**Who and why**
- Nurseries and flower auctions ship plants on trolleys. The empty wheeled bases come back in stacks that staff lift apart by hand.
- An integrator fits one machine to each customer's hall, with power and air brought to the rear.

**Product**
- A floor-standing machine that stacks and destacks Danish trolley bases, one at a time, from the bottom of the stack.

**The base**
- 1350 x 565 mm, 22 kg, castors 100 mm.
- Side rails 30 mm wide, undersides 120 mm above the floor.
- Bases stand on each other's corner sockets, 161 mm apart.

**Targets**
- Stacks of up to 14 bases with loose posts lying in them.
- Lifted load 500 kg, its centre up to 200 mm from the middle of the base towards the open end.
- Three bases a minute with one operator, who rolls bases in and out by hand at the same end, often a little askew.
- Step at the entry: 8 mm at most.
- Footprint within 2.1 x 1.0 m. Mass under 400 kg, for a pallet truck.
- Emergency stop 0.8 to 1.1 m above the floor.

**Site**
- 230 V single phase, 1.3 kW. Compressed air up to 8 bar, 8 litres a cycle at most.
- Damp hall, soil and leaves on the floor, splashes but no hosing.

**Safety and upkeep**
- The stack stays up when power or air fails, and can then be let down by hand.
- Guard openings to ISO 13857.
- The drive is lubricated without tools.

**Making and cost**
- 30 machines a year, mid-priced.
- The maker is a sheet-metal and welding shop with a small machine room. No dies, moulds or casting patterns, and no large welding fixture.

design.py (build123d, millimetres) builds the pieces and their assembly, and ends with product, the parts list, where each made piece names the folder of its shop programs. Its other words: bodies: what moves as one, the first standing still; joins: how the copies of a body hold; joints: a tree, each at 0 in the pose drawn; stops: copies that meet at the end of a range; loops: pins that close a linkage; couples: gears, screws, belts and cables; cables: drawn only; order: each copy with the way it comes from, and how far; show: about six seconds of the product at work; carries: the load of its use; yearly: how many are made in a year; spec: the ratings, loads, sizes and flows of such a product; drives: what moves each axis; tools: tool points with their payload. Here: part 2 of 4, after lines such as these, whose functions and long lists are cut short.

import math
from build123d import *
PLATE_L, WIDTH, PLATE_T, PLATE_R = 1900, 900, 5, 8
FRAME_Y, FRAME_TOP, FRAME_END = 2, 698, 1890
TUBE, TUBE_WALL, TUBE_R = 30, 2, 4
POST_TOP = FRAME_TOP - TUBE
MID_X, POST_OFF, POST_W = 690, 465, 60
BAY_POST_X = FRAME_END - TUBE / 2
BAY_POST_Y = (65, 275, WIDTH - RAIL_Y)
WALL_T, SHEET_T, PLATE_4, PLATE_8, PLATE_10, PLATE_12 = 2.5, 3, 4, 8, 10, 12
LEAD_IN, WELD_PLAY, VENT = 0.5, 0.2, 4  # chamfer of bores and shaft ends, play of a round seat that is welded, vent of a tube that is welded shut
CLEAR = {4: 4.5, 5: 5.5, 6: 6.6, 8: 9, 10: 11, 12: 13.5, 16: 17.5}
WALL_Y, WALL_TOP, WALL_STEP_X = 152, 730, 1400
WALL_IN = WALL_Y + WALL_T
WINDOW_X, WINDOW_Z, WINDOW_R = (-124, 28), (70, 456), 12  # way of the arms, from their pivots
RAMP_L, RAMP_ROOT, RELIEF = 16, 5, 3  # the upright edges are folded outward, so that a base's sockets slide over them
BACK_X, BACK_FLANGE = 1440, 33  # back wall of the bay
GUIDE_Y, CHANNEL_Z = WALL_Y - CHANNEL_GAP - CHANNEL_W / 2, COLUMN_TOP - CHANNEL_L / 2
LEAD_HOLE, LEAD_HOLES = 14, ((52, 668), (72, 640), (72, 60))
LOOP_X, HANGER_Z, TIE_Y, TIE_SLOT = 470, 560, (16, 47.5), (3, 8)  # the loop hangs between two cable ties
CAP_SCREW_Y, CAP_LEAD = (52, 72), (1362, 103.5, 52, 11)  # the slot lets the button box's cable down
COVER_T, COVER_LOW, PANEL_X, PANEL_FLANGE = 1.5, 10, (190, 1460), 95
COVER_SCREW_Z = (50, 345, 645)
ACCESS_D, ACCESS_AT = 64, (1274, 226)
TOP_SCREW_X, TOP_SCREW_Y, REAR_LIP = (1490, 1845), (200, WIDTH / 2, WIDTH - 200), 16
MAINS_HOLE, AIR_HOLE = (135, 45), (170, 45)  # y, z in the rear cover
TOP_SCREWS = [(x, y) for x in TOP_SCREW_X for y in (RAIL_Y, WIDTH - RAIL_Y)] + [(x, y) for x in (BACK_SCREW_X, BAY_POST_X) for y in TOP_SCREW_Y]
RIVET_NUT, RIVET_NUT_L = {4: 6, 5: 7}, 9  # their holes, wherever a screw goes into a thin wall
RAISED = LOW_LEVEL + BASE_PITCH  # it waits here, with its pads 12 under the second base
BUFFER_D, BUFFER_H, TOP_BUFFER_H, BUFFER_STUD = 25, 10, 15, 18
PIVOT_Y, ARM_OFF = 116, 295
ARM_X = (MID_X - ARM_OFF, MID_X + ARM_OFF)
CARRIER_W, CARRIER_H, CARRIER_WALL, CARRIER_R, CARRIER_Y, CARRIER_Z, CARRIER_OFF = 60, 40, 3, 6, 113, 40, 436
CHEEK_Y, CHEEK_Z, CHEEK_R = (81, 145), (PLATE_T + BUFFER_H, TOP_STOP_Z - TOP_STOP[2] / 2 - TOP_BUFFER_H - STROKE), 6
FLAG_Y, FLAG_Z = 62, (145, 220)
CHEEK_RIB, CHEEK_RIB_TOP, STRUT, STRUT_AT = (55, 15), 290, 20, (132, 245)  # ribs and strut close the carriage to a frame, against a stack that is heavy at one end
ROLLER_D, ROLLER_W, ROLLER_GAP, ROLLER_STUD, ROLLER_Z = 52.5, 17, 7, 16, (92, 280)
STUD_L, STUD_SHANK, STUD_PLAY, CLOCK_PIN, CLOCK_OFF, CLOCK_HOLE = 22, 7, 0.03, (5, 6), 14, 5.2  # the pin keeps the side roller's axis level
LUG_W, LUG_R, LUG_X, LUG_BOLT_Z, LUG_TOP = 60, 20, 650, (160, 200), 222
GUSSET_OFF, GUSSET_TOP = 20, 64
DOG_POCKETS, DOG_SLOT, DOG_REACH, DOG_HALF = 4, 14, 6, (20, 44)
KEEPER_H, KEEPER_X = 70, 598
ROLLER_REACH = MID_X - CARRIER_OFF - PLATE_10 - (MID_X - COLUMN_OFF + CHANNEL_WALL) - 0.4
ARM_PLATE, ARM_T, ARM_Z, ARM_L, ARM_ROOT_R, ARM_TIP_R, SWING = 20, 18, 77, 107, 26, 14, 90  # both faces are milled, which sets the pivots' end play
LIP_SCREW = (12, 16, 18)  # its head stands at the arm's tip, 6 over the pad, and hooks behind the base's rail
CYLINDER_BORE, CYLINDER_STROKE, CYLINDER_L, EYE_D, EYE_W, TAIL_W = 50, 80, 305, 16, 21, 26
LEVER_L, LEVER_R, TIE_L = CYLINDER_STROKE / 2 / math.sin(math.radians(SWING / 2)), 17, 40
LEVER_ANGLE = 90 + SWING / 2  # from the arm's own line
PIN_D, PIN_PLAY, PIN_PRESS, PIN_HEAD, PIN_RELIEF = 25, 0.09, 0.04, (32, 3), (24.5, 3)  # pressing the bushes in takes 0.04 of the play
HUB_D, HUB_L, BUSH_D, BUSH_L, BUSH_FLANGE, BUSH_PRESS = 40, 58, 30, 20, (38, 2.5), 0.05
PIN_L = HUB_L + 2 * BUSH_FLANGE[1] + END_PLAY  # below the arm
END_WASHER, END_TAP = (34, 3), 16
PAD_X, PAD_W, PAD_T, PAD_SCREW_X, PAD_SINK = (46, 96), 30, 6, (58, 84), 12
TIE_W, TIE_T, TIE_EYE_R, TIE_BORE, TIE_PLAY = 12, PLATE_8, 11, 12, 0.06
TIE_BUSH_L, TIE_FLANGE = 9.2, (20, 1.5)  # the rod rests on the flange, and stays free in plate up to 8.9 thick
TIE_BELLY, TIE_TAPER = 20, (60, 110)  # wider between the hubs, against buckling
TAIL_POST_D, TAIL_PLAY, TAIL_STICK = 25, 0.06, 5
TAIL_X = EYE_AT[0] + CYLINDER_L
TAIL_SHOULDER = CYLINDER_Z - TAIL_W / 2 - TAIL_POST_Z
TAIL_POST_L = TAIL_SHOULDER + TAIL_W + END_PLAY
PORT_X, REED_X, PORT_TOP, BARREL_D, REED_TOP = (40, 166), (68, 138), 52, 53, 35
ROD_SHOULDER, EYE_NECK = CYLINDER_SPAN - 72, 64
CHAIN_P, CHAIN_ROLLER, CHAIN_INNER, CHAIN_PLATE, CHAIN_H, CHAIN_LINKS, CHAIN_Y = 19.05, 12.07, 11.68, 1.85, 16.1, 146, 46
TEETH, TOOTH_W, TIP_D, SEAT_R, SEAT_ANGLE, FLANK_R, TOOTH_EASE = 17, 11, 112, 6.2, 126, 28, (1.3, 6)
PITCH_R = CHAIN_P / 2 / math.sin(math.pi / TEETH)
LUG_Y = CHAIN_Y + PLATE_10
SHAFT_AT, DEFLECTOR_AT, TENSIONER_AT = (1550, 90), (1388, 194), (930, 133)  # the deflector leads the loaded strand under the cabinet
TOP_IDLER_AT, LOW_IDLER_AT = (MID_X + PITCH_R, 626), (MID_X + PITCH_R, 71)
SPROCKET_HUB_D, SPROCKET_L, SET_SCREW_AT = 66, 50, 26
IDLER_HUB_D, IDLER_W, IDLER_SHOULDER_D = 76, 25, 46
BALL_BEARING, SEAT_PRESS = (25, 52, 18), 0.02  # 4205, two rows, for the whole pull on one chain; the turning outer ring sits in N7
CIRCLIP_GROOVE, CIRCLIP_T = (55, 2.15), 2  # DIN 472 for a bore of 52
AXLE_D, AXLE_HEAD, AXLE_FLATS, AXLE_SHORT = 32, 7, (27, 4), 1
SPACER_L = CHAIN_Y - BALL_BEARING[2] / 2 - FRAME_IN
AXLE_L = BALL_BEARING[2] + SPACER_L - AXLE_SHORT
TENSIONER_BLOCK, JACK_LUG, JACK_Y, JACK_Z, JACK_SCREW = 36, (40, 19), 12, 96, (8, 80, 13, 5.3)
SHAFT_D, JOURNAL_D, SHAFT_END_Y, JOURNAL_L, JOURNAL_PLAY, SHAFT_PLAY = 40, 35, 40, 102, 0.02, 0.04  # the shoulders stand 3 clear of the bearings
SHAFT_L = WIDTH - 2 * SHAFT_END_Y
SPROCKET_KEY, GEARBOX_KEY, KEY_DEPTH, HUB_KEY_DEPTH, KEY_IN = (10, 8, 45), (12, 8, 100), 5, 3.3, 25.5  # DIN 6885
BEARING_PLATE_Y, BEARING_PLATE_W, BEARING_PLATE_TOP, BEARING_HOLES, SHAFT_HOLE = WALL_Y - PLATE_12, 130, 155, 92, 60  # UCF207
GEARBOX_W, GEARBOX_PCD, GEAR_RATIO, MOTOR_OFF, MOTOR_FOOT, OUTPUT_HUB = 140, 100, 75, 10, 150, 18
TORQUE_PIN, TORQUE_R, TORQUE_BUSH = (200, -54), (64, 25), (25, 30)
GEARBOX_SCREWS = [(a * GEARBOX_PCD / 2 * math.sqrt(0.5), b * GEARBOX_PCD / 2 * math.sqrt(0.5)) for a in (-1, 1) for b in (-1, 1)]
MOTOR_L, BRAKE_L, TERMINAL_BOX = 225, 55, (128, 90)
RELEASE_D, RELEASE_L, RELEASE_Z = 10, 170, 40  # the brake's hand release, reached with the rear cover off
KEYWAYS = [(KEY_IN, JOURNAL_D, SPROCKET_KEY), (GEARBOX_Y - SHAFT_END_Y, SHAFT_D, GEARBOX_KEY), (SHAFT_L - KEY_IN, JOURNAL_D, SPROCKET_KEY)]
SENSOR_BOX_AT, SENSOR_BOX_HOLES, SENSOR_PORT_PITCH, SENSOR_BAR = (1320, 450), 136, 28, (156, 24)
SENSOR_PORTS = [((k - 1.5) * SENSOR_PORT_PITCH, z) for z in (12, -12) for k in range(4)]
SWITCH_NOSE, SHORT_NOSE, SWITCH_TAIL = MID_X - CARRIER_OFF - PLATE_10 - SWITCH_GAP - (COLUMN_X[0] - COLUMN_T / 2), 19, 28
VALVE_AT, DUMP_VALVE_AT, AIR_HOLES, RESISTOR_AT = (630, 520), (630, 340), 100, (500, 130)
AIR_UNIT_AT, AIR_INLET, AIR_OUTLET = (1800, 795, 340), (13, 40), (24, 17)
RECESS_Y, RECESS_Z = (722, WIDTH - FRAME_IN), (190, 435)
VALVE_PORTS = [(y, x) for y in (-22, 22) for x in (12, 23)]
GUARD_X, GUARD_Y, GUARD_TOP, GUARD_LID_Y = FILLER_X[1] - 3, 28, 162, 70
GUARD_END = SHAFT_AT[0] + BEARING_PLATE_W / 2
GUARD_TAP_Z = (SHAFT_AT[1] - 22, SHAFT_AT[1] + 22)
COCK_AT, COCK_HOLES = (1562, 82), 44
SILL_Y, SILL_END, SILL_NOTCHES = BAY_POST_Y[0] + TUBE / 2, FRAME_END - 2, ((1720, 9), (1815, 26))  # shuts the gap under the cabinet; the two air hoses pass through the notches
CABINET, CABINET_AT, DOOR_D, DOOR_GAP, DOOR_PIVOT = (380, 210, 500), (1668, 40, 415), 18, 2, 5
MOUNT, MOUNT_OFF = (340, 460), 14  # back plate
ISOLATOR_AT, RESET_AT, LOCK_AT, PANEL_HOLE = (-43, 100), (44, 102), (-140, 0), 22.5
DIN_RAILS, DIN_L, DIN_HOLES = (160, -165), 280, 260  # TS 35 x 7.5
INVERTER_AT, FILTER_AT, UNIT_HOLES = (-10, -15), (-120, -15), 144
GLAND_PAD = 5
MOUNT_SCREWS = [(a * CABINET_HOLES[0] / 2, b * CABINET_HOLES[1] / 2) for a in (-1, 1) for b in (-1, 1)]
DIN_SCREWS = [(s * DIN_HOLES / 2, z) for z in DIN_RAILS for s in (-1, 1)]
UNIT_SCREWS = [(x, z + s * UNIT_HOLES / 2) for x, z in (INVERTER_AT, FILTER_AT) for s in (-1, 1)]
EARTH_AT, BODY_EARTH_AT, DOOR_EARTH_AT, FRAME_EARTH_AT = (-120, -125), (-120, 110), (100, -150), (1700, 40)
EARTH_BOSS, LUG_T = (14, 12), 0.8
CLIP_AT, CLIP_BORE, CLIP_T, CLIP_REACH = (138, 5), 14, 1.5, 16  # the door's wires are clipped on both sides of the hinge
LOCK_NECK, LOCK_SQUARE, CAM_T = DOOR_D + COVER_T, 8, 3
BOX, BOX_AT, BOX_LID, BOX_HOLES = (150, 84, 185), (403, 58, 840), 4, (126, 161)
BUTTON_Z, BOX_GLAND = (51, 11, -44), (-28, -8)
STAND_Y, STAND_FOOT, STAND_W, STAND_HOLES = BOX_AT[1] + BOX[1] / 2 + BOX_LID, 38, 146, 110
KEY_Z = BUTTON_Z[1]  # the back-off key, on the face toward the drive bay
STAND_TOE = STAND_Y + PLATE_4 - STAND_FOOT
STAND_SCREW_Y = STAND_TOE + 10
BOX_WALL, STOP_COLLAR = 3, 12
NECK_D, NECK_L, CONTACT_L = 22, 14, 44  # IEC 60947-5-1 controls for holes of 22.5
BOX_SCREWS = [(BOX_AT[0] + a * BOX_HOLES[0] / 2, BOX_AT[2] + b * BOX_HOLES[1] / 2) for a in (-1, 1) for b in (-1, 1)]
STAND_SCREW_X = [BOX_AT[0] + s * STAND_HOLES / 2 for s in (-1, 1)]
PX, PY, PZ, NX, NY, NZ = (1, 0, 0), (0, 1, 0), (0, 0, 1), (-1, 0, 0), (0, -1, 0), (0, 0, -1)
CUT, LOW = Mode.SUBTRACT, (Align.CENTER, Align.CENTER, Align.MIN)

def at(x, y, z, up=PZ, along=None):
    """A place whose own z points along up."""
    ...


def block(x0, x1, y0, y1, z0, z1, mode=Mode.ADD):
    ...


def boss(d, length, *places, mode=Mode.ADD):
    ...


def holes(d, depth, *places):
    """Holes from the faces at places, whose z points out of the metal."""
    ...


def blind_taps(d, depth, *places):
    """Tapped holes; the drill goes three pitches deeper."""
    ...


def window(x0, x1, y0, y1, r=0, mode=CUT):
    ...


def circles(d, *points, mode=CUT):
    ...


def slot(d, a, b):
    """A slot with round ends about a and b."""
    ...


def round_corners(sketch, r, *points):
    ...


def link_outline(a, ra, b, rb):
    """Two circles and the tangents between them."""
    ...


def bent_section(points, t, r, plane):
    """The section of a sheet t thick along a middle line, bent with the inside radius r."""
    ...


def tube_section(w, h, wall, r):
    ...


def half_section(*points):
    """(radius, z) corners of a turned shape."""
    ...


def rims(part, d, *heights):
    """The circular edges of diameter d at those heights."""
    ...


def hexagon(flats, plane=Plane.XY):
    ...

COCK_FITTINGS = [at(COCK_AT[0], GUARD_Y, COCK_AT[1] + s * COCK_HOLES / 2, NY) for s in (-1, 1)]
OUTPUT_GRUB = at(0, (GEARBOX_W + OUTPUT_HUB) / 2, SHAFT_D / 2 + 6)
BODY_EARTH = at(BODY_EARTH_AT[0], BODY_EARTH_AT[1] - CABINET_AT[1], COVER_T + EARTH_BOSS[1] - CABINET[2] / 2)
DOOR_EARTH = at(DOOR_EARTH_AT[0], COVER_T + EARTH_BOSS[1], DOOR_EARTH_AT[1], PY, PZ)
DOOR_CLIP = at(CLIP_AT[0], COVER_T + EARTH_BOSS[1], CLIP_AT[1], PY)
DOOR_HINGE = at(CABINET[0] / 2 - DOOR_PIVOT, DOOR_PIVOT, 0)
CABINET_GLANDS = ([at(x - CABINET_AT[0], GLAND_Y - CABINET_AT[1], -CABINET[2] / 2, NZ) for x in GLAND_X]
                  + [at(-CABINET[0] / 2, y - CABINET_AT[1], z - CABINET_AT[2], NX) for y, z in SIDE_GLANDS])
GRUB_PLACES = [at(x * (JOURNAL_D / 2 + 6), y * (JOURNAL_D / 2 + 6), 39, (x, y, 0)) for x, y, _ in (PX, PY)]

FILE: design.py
def make_top_cover():
    edge, seam = FRAME_Y - COVER_T, 1
    with BuildPart() as cover:
        with BuildSketch() as outline:
            window(PANEL_X[1] + seam, FRAME_END + COVER_T, edge, WIDTH - edge, mode=Mode.ADD)
            window(WALL_STEP_X + seam, PANEL_X[1] + seam, PANEL_FLANGE + seam, WIDTH - PANEL_FLANGE - seam, mode=Mode.ADD)
            window(WALL_STEP_X, BACK_X, WALL_IN, WIDTH - WALL_IN)
            round_corners(outline, TUBE_R, (FRAME_END + COVER_T, edge), (FRAME_END + COVER_T, WIDTH - edge))
            circles(CLEAR[5] + 1, *TOP_SCREWS)
        extrude(amount=COVER_T)
    return cover.part


def make_rear_cover():
    x, y = FRAME_END + COVER_T / 2, BAY_POST_Y[0] - TUBE / 2 - COVER_T / 2
    with BuildPart() as cover:
        extrude(bent_section([(x - REAR_LIP, y), (x, y), (x, WIDTH - FRAME_Y)], COVER_T, COVER_T, Plane.XY.offset(COVER_LOW)), POST_TOP - COVER_LOW, dir=PZ)
        holes(CLEAR[5] + 1, COVER_T, *[at(FRAME_END, y, z, PX) for y in BAY_POST_Y for z in COVER_SCREW_Z])
        with BuildSketch(Plane.YZ.offset(FRAME_END)):  # it lifts off the mains lead and the air hose, and leaves the service unit open
            for hole in (MAINS_HOLE, AIR_HOLE):
                slot(LEAD_HOLE, hole, (hole[0], COVER_LOW))
            window(RECESS_Y[0] + RELIEF, RECESS_Y[1] - RELIEF, RECESS_Z[0] + RELIEF, RECESS_Z[1] - RELIEF, WINDOW_R, Mode.ADD)
        extrude(amount=COVER_T, mode=CUT)
    return cover.part


def make_chain_guard():  # its lid reaches under the cabinet
    x, y, z = GUARD_END + SHEET_T / 2, GUARD_Y + SHEET_T / 2, GUARD_TOP - SHEET_T / 2
    corner, low, end = 2 * SHEET_T + RELIEF, PLATE_T + 2, BEARING_PLATE_Y + PLATE_12 + 6
    with BuildPart() as guard:
        extrude(bent_section([(GUARD_X, y), (x, y), (x, end)], SHEET_T, SHEET_T, Plane.XY.offset(low)), GUARD_TOP - corner - low, dir=PZ)
        extrude(bent_section([(y, low), (y, z), (GUARD_LID_Y, z)], SHEET_T, SHEET_T, Plane.YZ.offset(GUARD_X)), GUARD_END + SHEET_T - corner - GUARD_X, dir=PX)
        block(GUARD_END, GUARD_END + SHEET_T, GUARD_Y + corner, end, low, GUARD_TOP)
        holes(CLEAR[6], SHEET_T, *[at(GUARD_END, BEARING_PLATE_Y + PLATE_12 / 2, z, PX) for z in GUARD_TAP_Z])
        holes(RIVET_NUT[4], SHEET_T, *COCK_FITTINGS)
    return guard.part


def make_sill_guard():  # keeps an arm under the cabinet away from the cross shaft
    x, y, low = GUARD_END + 1.5 * SHEET_T, SILL_Y + SHEET_T / 2, PLATE_T + 2
    with BuildPart() as guard:
        extrude(bent_section([(x, BEARING_PLATE_Y + PLATE_12 + 6), (x, y), (SILL_END, y)], SHEET_T, SHEET_T, Plane.XY.offset(low)), GUARD_TOP - low, dir=PZ)
        holes(CLEAR[6], SHEET_T, *[at(GUARD_END + 2 * SHEET_T, BEARING_PLATE_Y + PLATE_12 / 2, z, PX) for z in GUARD_TAP_Z])
        holes(CLEAR[5] + 1, SHEET_T, at(BAY_POST_X, SILL_Y + SHEET_T, COVER_SCREW_Z[0], PY))
        with BuildSketch(Plane.XZ.offset(-y)):
            for notch in SILL_NOTCHES:
                slot(LEAD_HOLE, notch, (notch[0], 0))
        extrude(amount=SHEET_T, both=True, mode=CUT)
    return guard.part


def make_box_stand():
    y, z = STAND_Y + PLATE_4 / 2, FRAME_TOP + PLATE_4 / 2
    with BuildPart() as stand:
        extrude(bent_section([(STAND_TOE, z), (y, z), (y, BOX_AT[2] + BOX[2] / 2 - 2)], PLATE_4, PLATE_4, Plane.YZ.offset(BOX_AT[0])), STAND_W / 2, both=True)
        holes(CLEAR[5], PLATE_4, *[at(x, STAND_SCREW_Y, z) for x in STAND_SCREW_X])
        holes(CLEAR[4], PLATE_4, *[at(x, y, z, PY) for x, z in BOX_SCREWS])
    return stand.part


def make_back_plate():
    with BuildPart() as plate:
        with BuildSketch():
            RectangleRounded(*MOUNT, CHEEK_R)
            circles(CLEAR[6], *MOUNT_SCREWS)
            circles(4, *DIN_SCREWS, *UNIT_SCREWS)
            circles(6, EARTH_AT, CLIP_AT)
        extrude(amount=PLATE_4)
    return plate.part


# The carriages

def make_carrier_beam():
    with BuildPart() as beam:
        extrude(tube_section(CARRIER_W, CARRIER_H, CARRIER_WALL, CARRIER_R), CARRIER_OFF, both=True)
        holes(HUB_D + WELD_PLAY, CARRIER_H, *[at(PIVOT_Y - CARRIER_Y, 0, x - MID_X, PY) for x in ARM_X])
        holes(TAIL_POST_D + WELD_PLAY, CARRIER_H, at(PIVOT_Y - CARRIER_Y, 0, TAIL_X - MID_X, PY))
    return beam.part


def make_cheek():
    """End plate of a carriage. It carries two rollers, meets the buffers, and its flag trips the switches."""
    y0, y1 = CHEEK_Y
    with BuildPart() as cheek:
        with BuildSketch() as outline:
            window(y0, y1, *CHEEK_Z, CHEEK_R, Mode.ADD)
            window(FLAG_Y, y0, *FLAG_Z, mode=Mode.ADD)
            round_corners(outline, CHEEK_R, *[(y, z) for y in (FLAG_Y, y0) for z in FLAG_Z])
            circles(ROLLER_STUD, *[(GUIDE_Y, z) for z in ROLLER_Z])
            circles(CLOCK_HOLE, *[(GUIDE_Y, z + CLOCK_OFF) for z in ROLLER_Z])
        extrude(amount=PLATE_10 / 2, both=True)
        chamfer(rims(cheek, ROLLER_STUD, -PLATE_10 / 2, PLATE_10 / 2), LEAD_IN)
    return cheek.part


def make_cheek_rib():
    """It stands over the beam's outer web, and takes the side rollers' moment off the cheek."""
    (foot, tip), low = CHEEK_RIB, CARRIER_Z + CARRIER_H / 2
    with BuildPart() as rib:
        with BuildSketch():
            Polygon((0, low + CARRIER_R), (CARRIER_R, low), (foot, low), (foot, low + tip), (tip, CHEEK_RIB_TOP), (0, CHEEK_RIB_TOP), align=None)  # its corner clears the beam's weld
        extrude(amount=PLATE_8 / 2, both=True)
    return rib.part


def make_carriage_strut():
    """It joins the cheeks' tops, so that both share the side rollers' moment and the flags keep their distance."""
    with BuildPart() as strut:
        extrude(tube_section(STRUT, STRUT, TUBE_WALL, TUBE_R), CARRIER_OFF, both=True)
        holes(VENT, TUBE_WALL, at(0, -STRUT / 2, 0, NY))
    return strut.part


def make_hub():
    with BuildPart() as hub:
        boss(HUB_D, HUB_L)
        holes(BUSH_D, HUB_L, at(0, 0, HUB_L))
        chamfer(rims(hub, BUSH_D, 0, HUB_L) + rims(hub, HUB_D, 0, HUB_L), LEAD_IN)
    return hub.part


def make_tail_post():
    """The cylinder swings on it."""
    with BuildPart() as post:
        boss(TAIL_POST_D, TAIL_SHOULDER)
        boss(EYE_D - TAIL_PLAY, TAIL_POST_L)
        chamfer(rims(post, EYE_D - TAIL_PLAY, TAIL_POST_L) + rims(post, TAIL_POST_D, 0, TAIL_SHOULDER), LEAD_IN)
        blind_taps(8, END_TAP, at(0, 0, TAIL_POST_L))
    return post.part


def make_chain_lug():
    z = CARRIER_Z - CARRIER_H / 2 - PLATE_10 / 2
    with BuildPart() as lug:
        extrude(bent_section([(CARRIER_Y + CARRIER_W / 2 - 2 * CARRIER_R, z), (LUG_Y, z), (LUG_Y, LUG_TOP)], PLATE_10, LUG_R, Plane.YZ), LUG_W / 2, both=True)
        holes(CLEAR[12], PLATE_10, *[at(0, LUG_Y, z, PY) for z in LUG_BOLT_Z])
    return lug.part


def make_lug_gusset():
    """A pair of them ties the chain lug's upright to the beam's side."""
    y0, y1, flat = LUG_Y + PLATE_10 / 2, CARRIER_Y - CARRIER_W / 2, CARRIER_H / 2 - CARRIER_R
    knee = CARRIER_Z - CARRIER_H / 2 + LUG_R
    with BuildPart() as gusset:
        with BuildSketch():
            Polygon((y0, knee), (y0 + LUG_R - CARRIER_R, CARRIER_Z - flat), (y1, CARRIER_Z - flat), (y1, CARRIER_Z + flat), (y0, GUSSET_TOP), align=None)
        extrude(amount=PLATE_8 / 2, both=True)
    return gusset.part


def make_chain_dog():
    """A comb that takes four rollers of the chain. Its slots set the two carriages level."""
    back, pocket = LUG_X - MID_X - DOG_HALF[0], 2 * SEAT_R
    with BuildPart() as dog:
        with BuildSketch() as outline:
            window(back, DOG_REACH, -DOG_HALF[1], DOG_HALF[1], mode=Mode.ADD)
            round_corners(outline, CHEEK_R, (back, -DOG_HALF[1]), (back, DOG_HALF[1]))
            with Locations((DOG_REACH, 0)), GridLocations(0, CHAIN_P, 1, DOG_POCKETS):
                SlotCenterToCenter(2 * DOG_REACH, pocket, mode=CUT)
            for s in (-1, 1):  # reliefs for the next rollers
                with Locations((DOG_REACH, s * (DOG_POCKETS + 1) / 2 * CHAIN_P)):
                    SlotCenterToCenter(2 * DOG_REACH, pocket, mode=CUT)
            with Locations((LUG_X - MID_X, 0)), GridLocations(0, LUG_BOLT_Z[1] - LUG_BOLT_Z[0], 1, 2):
                SlotCenterToCenter(DOG_SLOT, CLEAR[12], rotation=90, mode=CUT)
        extrude(amount=PLATE_10 / 2, both=True)
    return dog.part


def make_chain_keeper():
    """One leg holds the chain in the dog; the air tubes are tied to the other."""
    y, finger = LUG_Y + (PLATE_10 + SHEET_T) / 2, MID_X + CHAIN_H / 2 + 0.5 + SHEET_T / 2
    with BuildPart() as keeper:
        extrude(bent_section([(KEEPER_X, TIE_Y[0]), (KEEPER_X, y), (finger, y), (finger, CHAIN_Y - PLATE_10)], SHEET_T, SHEET_T, Plane.XY), KEEPER_H / 2, both=True)
        holes(CLEAR[12], SHEET_T, *[at(LUG_X, y, z - sum(LUG_BOLT_Z) / 2, PY) for z in LUG_BOLT_Z])
        with BuildSketch(Plane.YZ.offset(KEEPER_X)):
            with Locations((TIE_Y[1] + TIE_SLOT[0] / 2, 0)):
                Rectangle(*TIE_SLOT)
        extrude(amount=SHEET_T, both=True, mode=CUT)
    return keeper.part


def on_lever(length):
    return length * math.cos(math.radians(LEVER_ANGLE)), length * math.sin(math.radians(LEVER_ANGLE))


def arm_blank(lever, end_r):
    """An arm along x with its lever, in one plate."""
    arm, crank = link_outline((0, 0), ARM_ROOT_R, (ARM_L, 0), ARM_TIP_R), link_outline((0, 0), ARM_ROOT_R, on_lever(lever), end_r)
    with BuildPart() as blank:
        with BuildSketch():
            add([arm, crank])
            Circle(PIN_D / 2, mode=CUT)
            circles(8, on_lever(TIE_L))
            circles(5, *[(x, 0) for x in PAD_SCREW_X])
            circles(LIP_SCREW[0], (ARM_L, 0))
        extrude(amount=ARM_T / 2, both=True)
        chamfer(rims(blank, PIN_D, -ARM_T / 2, ARM_T / 2), LEAD_IN)
    return blank.part


def make_front_arm():
    blank = arm_blank(LEVER_L, LEVER_R)
    with BuildPart() as arm:
        add(blank)
        holes(EYE_D, ARM_T, at(*on_lever(LEVER_L), 0))
    return arm.part


def make_rear_arm():
    blank = arm_blank(TIE_L, TIE_EYE_R)
    with BuildPart() as arm:
        add(blank)
    return arm.part


def make_arm_pin():
    """Pressed into its arm; the long end runs in the bushes."""
    with BuildPart() as pin:
        boss(PIN_D - PIN_PLAY, PIN_L)
        boss(PIN_D + PIN_PRESS, ARM_T - PIN_RELIEF[1], at(0, 0, PIN_L))
        boss(*PIN_RELIEF, at(0, 0, PIN_L + ARM_T - PIN_RELIEF[1]))
        boss(*PIN_HEAD, at(0, 0, PIN_L + ARM_T))
        chamfer(rims(pin, PIN_D - PIN_PLAY, 0) + rims(pin, PIN_HEAD[0], PIN_L + ARM_T + PIN_HEAD[1]), 1)
        blind_taps(8, END_TAP, at(0, 0, 0, NZ))
    return pin.part


def make_arm_bush():
    """Its flange is the thrust washer."""
    with BuildPart() as bush:
        boss(*BUSH_FLANGE)
        boss(BUSH_D + BUSH_PRESS, BUSH_L)
        holes(PIN_D, BUSH_L, at(0, 0, BUSH_L))
        chamfer(rims(bush, PIN_D, 0, BUSH_L) + rims(bush, BUSH_D + BUSH_PRESS, BUSH_L), LEAD_IN)
    return bush.part


def make_end_washer():
    with BuildPart() as washer:
        boss(*END_WASHER)
        holes(CLEAR[8], END_WASHER[1], at(0, 0, END_WASHER[1]))
    return washer.part


def make_wear_pad():
    with BuildPart() as pad:
        with BuildSketch():
            window(*PAD_X, -PAD_W / 2, PAD_W / 2, CHEEK_R, Mode.ADD)
        extrude(amount=PAD_T)
        with Locations(*[(x, 0, PAD_T) for x in PAD_SCREW_X]):
            CounterSinkHole(CLEAR[5] / 2, PAD_SINK / 2, counter_sink_angle=90)
    return pad.part


def make_tie_rod():
    with BuildPart() as rod:
        with BuildSketch() as outline:
            Rectangle(2 * ARM_OFF, TIE_W)
            circles(2 * TIE_EYE_R, (-ARM_OFF, 0), (ARM_OFF, 0), mode=Mode.ADD)
            fillet([v for v in outline.vertices() if abs(abs(v.Y) - TIE_W / 2) < 0.01], TIE_W)
            half = [(s * (ARM_OFF - off), wide / 2) for s in (1, -1) for off, wide in zip(TIE_TAPER[::s], (TIE_W, TIE_BELLY)[::s])]
            Polygon(*half, *[(-x, -y) for x, y in half], align=None)
            circles(TIE_BORE, (-ARM_OFF, 0), (ARM_OFF, 0))
        extrude(amount=TIE_T / 2, both=True)
        chamfer(rims(rod, TIE_BORE, -TIE_T / 2, TIE_T / 2), LEAD_IN)
    return rod.part


def make_tie_bush():
    with BuildPart() as bush:
        boss(TIE_BORE - TIE_PLAY, TIE_BUSH_L)
        boss(*TIE_FLANGE, at(0, 0, TIE_BUSH_L))
        holes(8.2, TIE_BUSH_L + TIE_FLANGE[1], at(0, 0, 0, NZ))
        chamfer(rims(bush, TIE_BORE - TIE_PLAY, 0) + rims(bush, TIE_FLANGE[0], TIE_BUSH_L + TIE_FLANGE[1]), 0.3)
    return bush.part


# The lift drive

def tooth_gap():
    """An ISO 606 tooth gap on the x axis: a roller seat between two flanks."""
    way = Vector(-math.cos(math.radians(SEAT_ANGLE / 2)), math.sin(math.radians(SEAT_ANGLE / 2)))
    foot, centre = Vector(PITCH_R, 0) + way * SEAT_R, Vector(PITCH_R, 0) + way * (SEAT_R + FLANK_R)
    flank = [foot, *[centre + (foot - centre).rotate(Axis.Z, a) for a in (10, 20)]]
    other = [Vector(p.X, -p.Y) for p in flank]
    with BuildSketch() as gap:
        with BuildLine():
            ThreePointArc(*flank)
            ThreePointArc(foot, (PITCH_R - SEAT_R, 0), other[0])
            ThreePointArc(*other)
            Line(flank[2], other[2])
        make_face()
    return gap.sketch


def toothed_disc():
    gap, side, (ease, deep), tip = tooth_gap(), TOOTH_W / 2, TOOTH_EASE, TIP_D / 2
    with BuildPart() as disc:
        revolve(half_section((0, -side), (tip - deep, -side), (tip, ease - side), (tip, side - ease), (tip - deep, side), (0, side)), Axis.Z)
        with BuildSketch(), PolarLocations(0, TEETH):
            add(gap)
        extrude(amount=TOOTH_W, both=True, mode=CUT)
    return disc.part


def make_drive_sprocket():
    disc, low, high = toothed_disc(), -TOOTH_W / 2, SPROCKET_L - TOOTH_W / 2
    with BuildPart() as sprocket:
        add(disc)
        boss(SPROCKET_HUB_D, high)
        holes(JOURNAL_D, SPROCKET_L, at(0, 0, high))
        chamfer(rims(sprocket, JOURNAL_D, low, high) + rims(sprocket, SPROCKET_HUB_D, high), 1)
        block(0, JOURNAL_D / 2 + HUB_KEY_DEPTH, -SPROCKET_KEY[0] / 2, SPROCKET_KEY[0] / 2, low, high, CUT)
        holes(8, SPROCKET_HUB_D / 2, at(SPROCKET_HUB_D / 2, 0, SET_SCREW_AT, PX))
    return sprocket.part


def make_idler_sprocket():
    disc, (_, outer, wide), half = toothed_disc(), BALL_BEARING, IDLER_W / 2
    with BuildPart() as sprocket:
        add(disc)
        boss(IDLER_HUB_D, IDLER_W, at(0, 0, -half))
        holes(IDLER_SHOULDER_D, IDLER_W, at(0, 0, half))
        holes(outer - SEAT_PRESS, half + wide / 2, at(0, 0, half))
        boss(*CIRCLIP_GROOVE, at(0, 0, wide / 2), mode=CUT)
        chamfer(rims(sprocket, outer - SEAT_PRESS, half) + rims(sprocket, IDLER_HUB_D, -half, half), 0.4)
    return sprocket.part


def make_idler_axle():
    """Its bolt draws head, inner ring and spacer tight against the plate."""
    with BuildPart() as axle:
        boss(BALL_BEARING[0], AXLE_L)
        boss(AXLE_D, AXLE_HEAD, at(0, 0, AXLE_L))
        chamfer(rims(axle, BALL_BEARING[0], 0) + rims(axle, AXLE_D, AXLE_L + AXLE_HEAD), LEAD_IN)
        holes(16, AXLE_L + AXLE_HEAD, at(0, 0, 0, NZ))
        for y in (AXLE_FLATS[0] / 2, -AXLE_D / 2):
            block(-AXLE_D / 2, AXLE_D / 2, y, y + (AXLE_D - AXLE_FLATS[0]) / 2, AXLE_L + AXLE_HEAD - AXLE_FLATS[1], AXLE_L + AXLE_HEAD, CUT)
    return axle.part


def make_idler_spacer():
    with BuildPart() as spacer:
        boss(AXLE_D + 1, SPACER_L)
        holes(BALL_BEARING[0] + 0.2, SPACER_L, at(0, 0, SPACER_L))
    return spacer.part


def make_tensioner_block():
    """The tensioner's washer; the jack screw bears on its lower edge."""
    with BuildPart() as plate:
        with BuildSketch():
            RectangleRounded(TENSIONER_BLOCK, TENSIONER_BLOCK, RELIEF)
            Circle(CLEAR[16] / 2, mode=CUT)
        extrude(amount=PLATE_8)
    return plate.part


def make_cross_shaft():
    with BuildPart() as shaft:
        boss(JOURNAL_D - JOURNAL_PLAY, SHAFT_L)
        boss(SHAFT_D - SHAFT_PLAY, SHAFT_L - 2 * JOURNAL_L, at(0, 0, JOURNAL_L))
        chamfer(rims(shaft, JOURNAL_D - JOURNAL_PLAY, 0, SHAFT_L) + rims(shaft, SHAFT_D - SHAFT_PLAY, JOURNAL_L, SHAFT_L - JOURNAL_L), 1)
        for z, d, (wide, _, long) in KEYWAYS:
            with BuildSketch(Plane.YZ.offset(d / 2 - KEY_DEPTH)), Locations((0, z)):
                SlotOverall(long, wide, rotation=90)
            extrude(amount=KEY_DEPTH, mode=CUT)
    return shaft.part


def make_torque_arm():
    outline = link_outline((0, 0), TORQUE_R[0], TORQUE_PIN, TORQUE_R[1])
    with BuildPart() as arm:
        with BuildSketch():
            add(outline)
            Circle(SHAFT_HOLE / 2, mode=CUT)
            circles(CLEAR[8], *GEARBOX_SCREWS)
            circles(TORQUE_BUSH[0], TORQUE_PIN)
        extrude(amount=PLATE_10 / 2, both=True)
        chamfer(rims(arm, TORQUE_BUSH[0], -PLATE_10 / 2, PLATE_10 / 2), LEAD_IN)
    return arm.part


def chain_path():
    """The chain's pins, from the drive sprocket's keyway the way it runs in lifting, and the angle of one pin on each idler."""
    wheels = [(SHAFT_AT, 1), (TENSIONER_AT, -1), (LOW_IDLER_AT, 1), (TOP_IDLER_AT, 1), (DEFLECTOR_AT, -1)]
    ways = [math.atan2(b[1] - a[1], b[0] - a[0]) + math.asin((v - u) * PITCH_R / math.dist(a, b)) for (a, u), (b, v) in zip(wheels, wheels[1:] + wheels[:1])]
    on = lambda c, angle: Vector(c[0] + PITCH_R * math.cos(angle), c[1] + PITCH_R * math.sin(angle))
    tooth, pins, phases = 2 * math.pi / TEETH, [], {}
    ahead = (ways[-1] + math.pi / 2) / tooth % 1
    for k, (centre, sense) in enumerate(wheels):
        start, wrap = ways[k - 1] + sense * math.pi / 2, (sense * (ways[k - 1] - ways[k])) % (2 * math.pi) / tooth
        phases[centre] = start - sense * ahead * tooth
        pins += [on(centre, start - sense * (ahead + n) * tooth) for n in range(math.ceil(wrap - ahead))]
        ahead = (ahead - wrap) % 1
        after, turn = wheels[(k + 1) % len(wheels)]
        a, b = on(centre, ways[k] + sense * math.pi / 2), on(after, ways[k] + turn * math.pi / 2)
        run = (b - a).length / CHAIN_P
        pins += [a + (b - a) * ((ahead + n) / run) for n in range(math.ceil(run - ahead))]
        ahead = (ahead - run) % 1
    return pins[:CHAIN_LINKS], phases


CHAIN_PINS, IDLER_PHASE = chain_path()
DOG_Z = min((p.Y + CHAIN_P / 2 for p in CHAIN_PINS if abs(p.X - MID_X) < 0.01), key=lambda z: abs(z - RAISED - sum(LUG_BOLT_Z) / 2))


# Bought parts of the mechanism, to catalogue sizes

def make_lift_chain():
    pairs, plates = list(zip(CHAIN_PINS, CHAIN_PINS[1:] + CHAIN_PINS[:1])), []
    for layer, high in enumerate((CHAIN_H, CHAIN_H - 2)):  # inner and outer links
        with BuildPart() as plate:
            with BuildSketch():
                SlotCenterToCenter(CHAIN_P, high)
            extrude(amount=CHAIN_PLATE / 2, both=True)
        off = CHAIN_INNER / 2 + (layer + 0.5) * CHAIN_PLATE
        plates += [Location((a + b) / 2 + (0, 0, z), math.degrees(math.atan2((b - a).Y, (b - a).X))) * plate.part for a, b in pairs[layer::2] for z in (off, -off)]
    rollers = [Location(p) * Cylinder(CHAIN_ROLLER / 2, CHAIN_INNER) for p in CHAIN_PINS]
    with BuildPart() as chain:
        add(plates + rollers, clean=False)
    return chain.part


def make_ring(outer, bore, wide):
    with BuildPart() as ring:
        boss(outer, wide)
        holes(bore, wide, at(0, 0, wide))
    return ring.part


def make_bearing_ring(outer, bore):
    with BuildPart() as ring:
        boss(outer, BALL_BEARING[2])
        holes(bore, BALL_BEARING[2], at(0, 0, BALL_BEARING[2]))
        chamfer([edge for d in BALL_BEARING[:2] for edge in rims(ring, d, 0, BALL_BEARING[2])], LEAD_IN)
    return ring.part


def make_circlip():
    with BuildPart() as clip:
        boss(CIRCLIP_GROOVE[0], CIRCLIP_T)
        holes(IDLER_SHOULDER_D + 1, CIRCLIP_T, at(0, 0, CIRCLIP_T))
        block(0, CIRCLIP_GROOVE[0], -5, 5, 0, CIRCLIP_T, CUT)
    return clip.part


def make_key(wide, high, long):
    with BuildPart() as key:
        with BuildSketch():
            SlotOverall(long, wide)
        extrude(amount=high)
    return key.part


def make_roller_stud():
    """Inner part of a combined roller, with the side roller that runs on the channel's web."""
    with BuildPart() as stud:
        boss(ROLLER_STUD, STUD_L - STUD_SHANK, at(0, 0, -STUD_L))
        boss(ROLLER_STUD - STUD_PLAY, STUD_SHANK, at(0, 0, 0, NZ))
        boss(*CLOCK_PIN, at(0, CLOCK_OFF, 0, NZ))
        boss(40, ROLLER_GAP)
        boss(36, ROLLER_GAP + ROLLER_W)
        boss(40, 2, at(0, 0, ROLLER_GAP + ROLLER_W))
        boss(20, 10, at(-5, 0, ROLLER_REACH - 10, PX))
    return stud.part


def make_bearing_housing():
    with BuildPart() as housing:
        with BuildSketch():
            RectangleRounded(117, 117, 12)
            with GridLocations(BEARING_HOLES, BEARING_HOLES, 2, 2):
                Circle(7, mode=CUT)
        extrude(amount=15)
        revolve(half_section((0, 15), (47, 15), (43, 34), (0, 34)), Axis.Z)
        holes(47.1, 34, at(0, 0, 34))
        boss(56, 6, at(0, 0, 16), mode=CUT)
    return housing.part

def make_bearing_insert():
    with BuildPart() as ring:
        boss(47, 43, at(0, 0, 1))
        boss(55.9, 5.9, at(0, 0, 16.05))
        holes(JOURNAL_D, 44, at(0, 0, 44))
        chamfer(rims(ring, JOURNAL_D, 1, 44), LEAD_IN)
        holes(6, 10, *GRUB_PLACES)
    return ring.part


def make_gearbox_housing():
    half = GEARBOX_W / 2
    with BuildPart() as housing:
        with BuildSketch(Plane.XZ) as outline:
            Polygon((-72, -71), (112, -71), (112, 90), (84, MOTOR_FOOT - 12), (-64, MOTOR_FOOT - 12), (-72, 100), align=None)
            fillet(outline.vertices(), 12)
        extrude(amount=half - 8, both=True)
        boss(124, GEARBOX_W, at(0, -half, 0, PY))
        boss(140, 12, at(MOTOR_OFF, 0, MOTOR_FOOT - 12))
        holes(55.1, GEARBOX_W, at(0, 0, 0, PY))
        boss(122, 25.2, at(0, 12.4, 0, PY), mode=CUT)
        boss(30, MOTOR_FOOT - 30, at(MOTOR_OFF, 0, 30), mode=CUT)
        holes(8, 16, *[at(x, -half, z, NY) for x, z in GEARBOX_SCREWS])
    return housing.part


def make_gearbox_output():
    with BuildPart() as output:
        boss(55, GEARBOX_W + 5 + OUTPUT_HUB, at(0, -GEARBOX_W / 2 - 5, 0, PY))
        boss(120, 25, at(0, 12.5, 0, PY))
        holes(SHAFT_D, GEARBOX_W, at(0, 0, 0, PY))
        block(0, SHAFT_D / 2 + HUB_KEY_DEPTH, -GEARBOX_W, GEARBOX_W, -GEARBOX_KEY[0] / 2, GEARBOX_KEY[0] / 2, CUT)
        holes(6, 10, OUTPUT_GRUB)
    return output.part


def make_motor_stator():
    """Frame 90, flange B14 of 140, with its terminal box."""
    with BuildPart() as motor:
        boss(140, MOTOR_L)
        with Locations((0, 0, 22)), PolarLocations(74, 24):
            Box(12, 4, MOTOR_L - 30, align=LOW)
        block(60, TERMINAL_BOX[0] + 16, -50, 50, TERMINAL_BOX[1], 195)
        boss(20, 22, *[at(TERMINAL_BOX[0], y, TERMINAL_BOX[1], NZ) for y in (-22, 22)])
        holes(24.1, MOTOR_L, at(0, 0, MOTOR_L))
        boss(83, 130.2, at(0, 0, 49.9), mode=CUT)
    return motor.part


def make_motor_rotor():
    with BuildPart() as rotor:
        boss(24, MOTOR_FOOT - 32 + MOTOR_L + BRAKE_L + 25, at(0, 0, 32 - MOTOR_FOOT))
        boss(82, 130, at(0, 0, 50))
        boss(130, 3, at(0, 0, MOTOR_L + BRAKE_L + 5))
        with Locations((0, 0, MOTOR_L + BRAKE_L + 8)), PolarLocations(42, 7):
            Box(42, 3, 17, align=LOW)
    return rotor.part


def make_motor_brake():
    with BuildPart() as brake:
        boss(126, BRAKE_L)
        boss(RELEASE_D, RELEASE_L, at(0, 0, RELEASE_Z, PX))
        with Locations((RELEASE_L, 0, RELEASE_Z)):
            Sphere(1.25 * RELEASE_D)
        holes(25, BRAKE_L, at(0, 0, BRAKE_L))
    return brake.part


def make_fan_cowl():
    with BuildPart() as cowl:
        revolve(half_section((70, 0), (80, 0), (80, 85), (68, 97), (0, 97), (0, 95.5), (67, 95.5), (78.5, 84), (78.5, 1.5), (70, 1.5)), Axis.Z)
        revolve(half_section((66, 0), (70, 0), (70, 1.5), (66, 1.5)), Axis.Z)
        with Locations((0, 0, 94)), PolarLocations(42, 16):
            Box(40, 5, 5, align=LOW, mode=CUT)
        block(70, 85, -0.7 * RELEASE_D, 0.7 * RELEASE_D, RELEASE_Z - RELEASE_D, RELEASE_Z + 2 * RELEASE_D, CUT)
    return cowl.part


def make_cylinder_barrel():
    """Round cylinder 50 x 80 along x from its tail pivot, with a flow restrictor on each port."""
    with BuildPart() as barrel:
        with BuildSketch(Plane.XY.offset(-TAIL_W / 2)):
            Circle(15)
            window(0, 25, -15, 15, mode=Mode.ADD)
        extrude(amount=TAIL_W)
        for d, x, long in ((57, 25, 30), (BARREL_D, 55, 96), (57, 151, 30), (45, 181, 24)):
            boss(d, long, at(x, 0, 0, PX))
        boss(16, PORT_TOP, *[at(x, 0, 0) for x in PORT_X])
        boss(CYLINDER_BORE, CYLINDER_STROKE + 20, at(52, 0, 0, PX), mode=CUT)
        boss(20.1, 60, at(150, 0, 0, PX), mode=CUT)
        holes(EYE_D, TAIL_W, at(0, 0, 0))
        chamfer(rims(barrel, EYE_D, -TAIL_W / 2, TAIL_W / 2), LEAD_IN)
    return barrel.part


def make_cylinder_rod():
    with BuildPart() as rod:
        boss(CYLINDER_BORE - 0.1, 20, at(52, 0, 0, PX))
        boss(20, ROD_SHOULDER - 52, at(52, 0, 0, PX))
        boss(16, 32, at(ROD_SHOULDER, 0, 0, PX))
    return rod.part


def make_rod_eye():
    with BuildPart() as eye:
        boss(42, 15, at(0, 0, -7.5))
        boss(22, EYE_NECK - 16, at(-EYE_NECK, 0, 0, PX))
        Sphere(14.35, mode=CUT)
        holes(16, 28, at(-EYE_NECK, 0, 0, NX))
    return eye.part


def make_eye_ball():
    with BuildPart() as ball:
        Sphere(14.3)
        Box(30, 30, EYE_W, mode=Mode.INTERSECT)
        holes(EYE_D + 0.05, EYE_W, at(0, 0, 0))
    return ball.part


def make_reed_switch():
    with BuildPart() as reed:
        block(-12, 12, -4, 4, BARREL_D / 2, REED_TOP)
    return reed.part


def make_switch_band():
    with BuildPart() as band:
        with BuildSketch(Plane.YZ.offset(-3)):
            for grown, mode in ((0.5, Mode.ADD), (0, CUT)):
                Circle(BARREL_D / 2 + grown, mode=mode)
                window(-4 - grown, 4 + grown, 0, REED_TOP + grown, mode=mode)
        extrude(amount=-8)
    return band.part


def make_torque_bush():
    with BuildPart() as bush:
        boss(TORQUE_BUSH[0] + 0.06, 18, at(0, 0, -9))
        boss(18, TORQUE_BUSH[1], at(0, 0, -TORQUE_BUSH[1] / 2))
        holes(12.2, TORQUE_BUSH[1], ORIGIN)
    return bush.part


def make_buffer(high, stud):
    with BuildPart() as buffer:
        boss(BUFFER_D, high)
        fillet(rims(buffer, BUFFER_D, high), 3)
        boss(6, stud, at(0, 0, 0, NZ))
    return buffer.part


# Bought controls and air parts


def make_barrel_sensor(nose, d=12, flats=17):
    """Threaded barrel with its first nut; the nose points to -z."""
    with BuildPart() as sensor:
        boss(d, nose + SWITCH_TAIL, at(0, 0, -nose))
        extrude(hexagon(flats), 4)
    return sensor.part


def make_sensor_box():
    with BuildPart() as box:
        with BuildSketch():
            RectangleRounded(SENSOR_BOX_HOLES + 14, 54, 5)
        extrude(amount=7)
        block(-60, 60, -27, 27, 7, 22)
        boss(14, 22, *[at(x, y, 22) for x, y in SENSOR_PORTS])
        holes(CLEAR[4], 7, *[at(s * SENSOR_BOX_HOLES / 2, 0, 7) for s in (-1, 1)])
    return box.part


def make_valve_block():  # two 5/2 valves on a manifold; z points off the wall
    with BuildPart() as valves:
        block(-AIR_HOLES / 2 - 7, AIR_HOLES / 2 + 7, -20, 20, 0, 7)
        block(-40, 40, -35, 35, 0, 32)
        for y in (-22, 22):
            block(y - 11, y + 11, -55, 55, 32, 58)
        boss(10.5, 14, *[at(y, 35, x, PY) for y, x in VALVE_PORTS])
        boss(13, 14, at(0, -35, 17, NY))
        holes(CLEAR[4], 7, *[at(s * AIR_HOLES / 2, 0, 7) for s in (-1, 1)])
    return valves.part


def air_body():
    """What service unit and dump valve share: a block on a bracket, with its two ports."""
    with BuildPart() as body:
        block(-AIR_HOLES / 2 - 7, AIR_HOLES / 2 + 7, -15, 15, 0, 7)
        block(-40, 40, -20, 20, 0, 62)
        boss(13, 14, at(AIR_OUTLET[0], 20, AIR_OUTLET[1], PY), at(-40, *AIR_INLET, NX))
        holes(CLEAR[4], 7, *[at(s * AIR_HOLES / 2, 0, 7) for s in (-1, 1)])
    return body.part


def make_air_unit():  # filter bowl, regulator knob and gauge
    body = air_body()
    with BuildPart() as unit:
        add(body)
        boss(36, 85, at(-19, -20, 40, NY))
        boss(32, 45, at(-19, 20, 40, PY))
        boss(40, 22, at(-19, 0, 62))
    return unit.part


def make_dump_valve():  # coil, silencer and pressure switch
    body = air_body()
    with BuildPart() as valve:
        add(body)
        block(-33, -11, 20, 60, 28, 58)
        boss(22, 45, at(-19, -20, 40, NY))
        boss(24, 45, at(24, -20, 40, NY))
    return valve.part


def make_air_cock():
    with BuildPart() as cock:
        block(-12, 12, -COCK_HOLES / 2 - 6, COCK_HOLES / 2 + 6, 0, 7)
        block(-20, 20, -14, 14, 0, 22)
        boss(13, 14, at(20, 0, 13, PX), at(-20, 0, 13, NX))
        block(-16, 16, -4, 4, 22, 27)
        holes(CLEAR[4], 7, *[at(0, s * COCK_HOLES / 2, 7) for s in (-1, 1)])
    return cock.part


def make_cabinet():
    """Origin in the middle of the door's face."""
    (w, d, h), t = CABINET, COVER_T
    with BuildPart() as body:
        block(-w / 2, w / 2, DOOR_D, d, -h / 2, h / 2)
        block(-w / 2 + t, w / 2 - t, DOOR_D + t, d - t, -h / 2 + t, h / 2 - t, CUT)
        block(-w / 2 + 14, w / 2 - 14, DOOR_D, DOOR_D + t, -h / 2 + 14, h / 2 - 14, CUT)
        boss(14, MOUNT_OFF, *[at(x, d, z, NY) for x, z in MOUNT_SCREWS])
        holes(CLEAR[6], MOUNT_OFF, *[at(x, d, z, PY) for x, z in MOUNT_SCREWS])
        boss(24, GLAND_PAD, *[p * Pos(Z=-GLAND_PAD) for p in CABINET_GLANDS])
        holes(16, GLAND_PAD, *CABINET_GLANDS)
        boss(*EARTH_BOSS, BODY_EARTH * Pos(Z=-EARTH_BOSS[1]))
        holes(6, EARTH_BOSS[1], BODY_EARTH)
        for z in (h / 2, -h / 2 - t):  # the door's two pivots
            block(w / 2 - 2 * DOOR_PIVOT, w / 2, 0, 2 * DOOR_D, z, z + t)
        boss(4, 4 * t, *[DOOR_HINGE * at(0, 0, way[2] * -h / 2, way) for way in (PZ, NZ)])
    return body.part


def make_cabinet_door():
    (w, _, h), t = CABINET, COVER_T
    h -= 0.4  # play between the pivots
    with BuildPart() as door:
        block(-w / 2, w / 2, 0, DOOR_D - DOOR_GAP, -h / 2, h / 2)
        fillet(door.faces().sort_by(Axis.Y)[0].edges(), 2)
        block(-w / 2 + t, w / 2 - t, t, DOOR_D, -h / 2 + t, h / 2 - t, CUT)
        with BuildSketch(Plane.XZ.offset(-t)):  # the rib with the foamed-in gasket
            Rectangle(w - 18, h - 18)
            Rectangle(w - 24, h - 24, mode=CUT)
        extrude(amount=t - DOOR_D)
        holes(4.2, h, DOOR_HINGE)
        boss(*EARTH_BOSS, *[p * Pos(Z=-EARTH_BOSS[1]) for p in (DOOR_EARTH, DOOR_CLIP)])
        holes(6, EARTH_BOSS[1], DOOR_EARTH, DOOR_CLIP)
        holes(PANEL_HOLE, t, *[at(x, 0, z, NY) for x, z in (ISOLATOR_AT, RESET_AT, LOCK_AT)])
    return door.part


def make_button_box():
    w, d, h = BOX
    with BuildPart() as box:
        with BuildSketch(Plane.XZ):
            RectangleRounded(w, h, 7)
        extrude(amount=d / 2, both=True)
        fillet(box.faces().sort_by(Axis.Y)[0].edges(), 4)
        with BuildSketch(Plane.XZ.offset(-d / 2)):
            RectangleRounded(w - 2 * BOX_WALL, h - 2 * BOX_WALL, 4)
            with GridLocations(*[v + 7 for v in BOX_HOLES], 2, 2):
                RectangleRounded(18, 18, 4, mode=CUT)
        extrude(amount=d - BOX_WALL, mode=CUT)
        holes(4, 14, *[at(x - BOX_AT[0], d / 2, z - BOX_AT[2], PY) for x, z in BOX_SCREWS])
        holes(PANEL_HOLE, BOX_WALL, at(0, 0, h / 2), at(w / 2, 0, KEY_Z, PX), *[at(-w / 2, 0, z, NX) for z in BUTTON_Z])
        boss(24, GLAND_PAD + 1, at(*BOX_GLAND, -h / 2))
        holes(16, GLAND_PAD + 1, at(*BOX_GLAND, -h / 2))
    return box.part


def make_box_lid():
    with BuildPart() as lid:
        with BuildSketch():
            RectangleRounded(BOX[0], BOX[2], 7)
            with GridLocations(*BOX_HOLES, 2, 2):
                Circle(CLEAR[4] / 2, mode=CUT)
        extrude(amount=BOX_LID)
    return lid.part


def make_push_button():
    with BuildPart() as button:
        boss(NECK_D, NECK_L, at(0, 0, 0, NZ))
        revolve(half_section((0, 0), (15, 0), (15, 7), (13.5, 10), (12, 10), (12, 8), (11, 8), (11, 10), (0, 11)), Axis.Z)
    return button.part


def make_legend_plate():
    with BuildPart() as plate:
        with BuildSketch():
            window(-16, 16, -16, 36, 3, Mode.ADD)
            Circle(PANEL_HOLE / 2, mode=CUT)
        extrude(amount=1.5)
    return plate.part


def make_rotary_handle(square, high):
    with BuildPart() as handle:
        with BuildSketch():
            RectangleRounded(square, square, square / 8)
        extrude(amount=6)
        boss(NECK_D, NECK_L, at(0, 0, 0, NZ))
        boss(0.72 * square, high / 2)
        with BuildSketch():
            SlotOverall(0.86 * square, 0.2 * square, rotation=60)
        extrude(amount=high)
    return handle.part


def make_key_switch():
    with BuildPart() as switch:
        boss(NECK_D, NECK_L, at(0, 0, 0, NZ))
        revolve(half_section((0, 0), (15, 0), (15, 7), (13.5, 10), (9, 10), (9, 18), (8, 19), (0, 19)), Axis.Z)
        block(-1, 1, -4, 4, 4, 19, CUT)
    return switch.part


def make_stop_button():
    with BuildPart() as button:
        boss(NECK_D, NECK_L + STOP_COLLAR, at(0, 0, -NECK_L))
        revolve(half_section((0, STOP_COLLAR), (16, STOP_COLLAR), (16, 28), (18, 30), (18, 41), (15, 45), (0, 46)), Axis.Z)
    return button.part


def make_contact_block(square):
    """The nut and the contacts behind a 22 mm control."""
    with BuildPart() as contacts:
        boss(30, NECK_L)
        block(-square / 2, square / 2, -square / 2, square / 2, NECK_L, CONTACT_L)
        holes(NECK_D, NECK_L, at(0, 0, 0, NZ))
    return contacts.part


def make_door_lock():
    with BuildPart() as lock:
        revolve(half_section((6, 0.1 - LOCK_NECK), (NECK_D / 2, 0.1 - LOCK_NECK), (NECK_D / 2, 0), (14, 0), (14, 3), (12, 6), (8, 6), (8, 0), (6, 0)), Axis.Z)
    return lock.part


def make_lock_insert():
    with BuildPart() as insert:
        revolve(half_section((0, -LOCK_NECK), (5.95, -LOCK_NECK), (5.95, 0), (7.9, 0), (7.9, 1), (3, 1), (3, 6), (0, 6)), Axis.Z)
        block(-LOCK_SQUARE / 2, LOCK_SQUARE / 2, -LOCK_SQUARE / 2, LOCK_SQUARE / 2, 0.2 - LOCK_NECK - CAM_T, -LOCK_NECK)
        holes(6, 12, at(0, 0, -LOCK_NECK - CAM_T, NZ))
    return insert.part


def make_lock_cam():
    with BuildPart() as cam:
        with BuildSketch():
            window(-44, 10, -9, 9, 4, Mode.ADD)
            Rectangle(LOCK_SQUARE + 0.1, LOCK_SQUARE + 0.1, mode=CUT)
        extrude(amount=CAM_T)
    return cam.part


def make_din_rail():
    with BuildPart() as rail:
        with BuildSketch(Plane.YZ):
            Polygon((-13.5, 0), (13.5, 0), (13.5, 6.5), (17.5, 6.5), (17.5, 7.5), (12.5, 7.5), (12.5, 1), (-12.5, 1), (-12.5, 7.5), (-17.5, 7.5), (-17.5, 6.5), (-13.5, 6.5), align=None)
        extrude(amount=DIN_L / 2, both=True)
        holes(CLEAR[4], 1, *[at(s * DIN_HOLES / 2, 0, 1) for s in (-1, 1)])
    return rail.part


def make_din_unit(wide, high, deep, ways):  # a device with two rows of screw terminals, clipped on the rail
    with BuildPart() as unit:
        block(-wide / 2, wide / 2, -high / 2, high / 2, 3, deep - 16)
        block(-wide / 2, wide / 2, -high / 4, high / 4, 3, deep)
        block(-wide / 2, wide / 2, -17, 17, 3, 6.5, CUT)
        block(-wide / 2, wide / 2, -17.5, 17.5, 6.5, 7.5, CUT)
        with Locations((0, 0, deep - 16)), GridLocations(wide / ways, 0.76 * high, ways, 2):
            Hole(2, 4)
    return unit.part


def make_wall_unit(wide, deep, fins):  # a device with two screw lugs
    with BuildPart() as unit:
        block(-wide / 2, wide / 2, -UNIT_HOLES / 2 - 6, UNIT_HOLES / 2 + 6, 0, 7)
        block(-wide / 2, wide / 2, -UNIT_HOLES / 2 + 8, UNIT_HOLES / 2 - 8, 0, deep)
        if fins:
            with Locations((0, 0, 9)), GridLocations(wide / (fins + 1), 0, fins, 1):
                Box(5, UNIT_HOLES, min(deep - 12, 30), align=LOW, mode=CUT)
        holes(CLEAR[4], 7, *[at(0, s * UNIT_HOLES / 2, 7) for s in (-1, 1)])
    return unit.part


def make_earth_lug():
    with BuildPart() as lug:
        boss(11, LUG_T)
        block(0, 9, -2, 2, 0, LUG_T)
        boss(4.6, 9, at(8, 0, 2.3, PX))
        holes(6.4, LUG_T, at(0, 0, LUG_T))
    return lug.part


def make_wire_clip():
    r = CLIP_BORE / 2 + CLIP_T
    with BuildPart() as clip:
        with BuildSketch(Plane.XZ):
            window(-7, CLIP_REACH, 0, CLIP_T, mode=Mode.ADD)
            circles(2 * r, (CLIP_REACH, r), mode=Mode.ADD)
            circles(CLIP_BORE, (CLIP_REACH, r))
        extrude(amount=6, both=True)
        holes(6.4, CLIP_T, at(0, 0, CLIP_T))
    return clip.part


def make_gland():
    with BuildPart() as gland:
        boss(16, 8, at(0, 0, 0, NZ))
        extrude(hexagon(19), 3.5)
        revolve(half_section((0, 3.5), (7.6, 3.5), (7.6, 5.5), (10.6, 5.5), (10.6, 19), (7.6, 25), (0, 25)), Axis.Z)
        holes(10, 33, at(0, 0, 25))
    return gland.part


def make_grommet(hole, sheet):
    r = hole / 2
    with BuildPart() as grommet:
        revolve(half_section((r - 2, -sheet - 2), (r - 0.2, -sheet - 2), (r + 0.8, -sheet), (r, -sheet), (r, 0), (r + 2.5, 0), (r + 2.5, 2), (r - 2, 2)), Axis.Z)
    return grommet.part


def make_oval_grommet():
    long, wide = CAP_LEAD[2:]
    with BuildPart() as grommet:
        for grown, z, high, mode in ((1.4, -SHEET_T - 1.5, 1.5, Mode.ADD), (0, -SHEET_T, SHEET_T, Mode.ADD), (5, 0, 2, Mode.ADD), (-2, -2 * SHEET_T, 3 * SHEET_T, CUT)):
            with BuildSketch(Plane.XY.offset(z)):
                SlotOverall(long + grown, wide + grown)
            extrude(amount=high, mode=mode)
    return grommet.part


def make_cable_tie():  # round a plate and the tubes that lie on it
    x0, x1, band = -SHEET_T / 2, SHEET_T / 2 + 8, 1.2
    with BuildPart() as tie:
        with BuildSketch():
            window(x0 - band, x1 + band, TIE_Y[0] - band, TIE_Y[1] + band, band, Mode.ADD)
            window(x1, x1 + 5, TIE_Y[1] - 8, TIE_Y[1] - 2, mode=Mode.ADD)
            window(x0, x1, *TIE_Y)
        extrude(amount=2.4, both=True)
    return tie.part


def make_access_cap():
    r, back = ACCESS_D / 2, -COVER_T - 2.5
    with BuildPart() as cap:
        revolve(half_section((0, 0), (r - 2.5, 0), (r - 2.5, back), (r - 0.3, back), (r + 0.7, -COVER_T), (r, -COVER_T), (r, 0), (r + 2, 0), (r + 1, 1.5), (0, 1.5)), Axis.Z)
    return cap.part


def make_tube_plug(w, h):
    with BuildPart() as plug:
        with BuildSketch():
            RectangleRounded(w, h, TUBE_R)
        extrude(amount=TUBE_WALL)
        extrude(tube_section(w - 2 * TUBE_WALL + 0.04, h - 2 * TUBE_WALL + 0.04, 1.5, TUBE_R - TUBE_WALL), -12)
    return plug.part


def make_mains_plug():  # CEE 7/7
    with BuildPart() as plug:
        revolve(half_section((0, 0), (7, 0), (12, 22), (18.5, 34), (18.5, 56), (0, 56)), Axis.Z)
        boss(4.8, 19, at(-9.5, 0, 56), at(9.5, 0, 56))
    return plug.part


def make_air_plug():  # DN 7.2 plug nipple with its hose nut
    with BuildPart() as plug:
        revolve(half_section((3.6, 0), (8.5, 0), (8.5, 20), (6, 20), (6, 27), (4.8, 28), (4.8, 31), (6, 32), (6, 34), (5, 35), (5, 40), (3.6, 40)), Axis.Z)
    return plug.part


# Standard fasteners

def make_hex_bolt(d, long, flats, head):
    with BuildPart() as bolt:
        extrude(hexagon(flats), head)
        boss(d, long, at(0, 0, 0, NZ))
    return bolt.part


def make_nut(d, flats, high):
    with BuildPart() as nut:
        extrude(hexagon(flats), high)
        holes(d, high, at(0, 0, high))
    return nut.part


def make_socket_screw(d, long, *head):
    """head: (radius, z) corners from the shank outward and up."""
    with BuildPart() as screw:
        revolve(half_section((0, -long), (d / 2, -long), *head, (0, head[-1][1])), Axis.Z)
        extrude(hexagon(0.6 * d, Plane.XY.offset(head[-1][1])), -0.4 * d, mode=CUT)
    return screw.part


def make_cap_screw(d, long, head):
    return make_socket_screw(d, long, (d / 2, 0), (head / 2, 0), (head / 2, d))


def make_button_screw(d, long, head):
    return make_socket_screw(d, long, (d / 2, 0), (head / 2, 0), (head / 2, 0.1 * d), (0.45 * head, 0.22 * d), (0.38 * d, 0.55 * d))
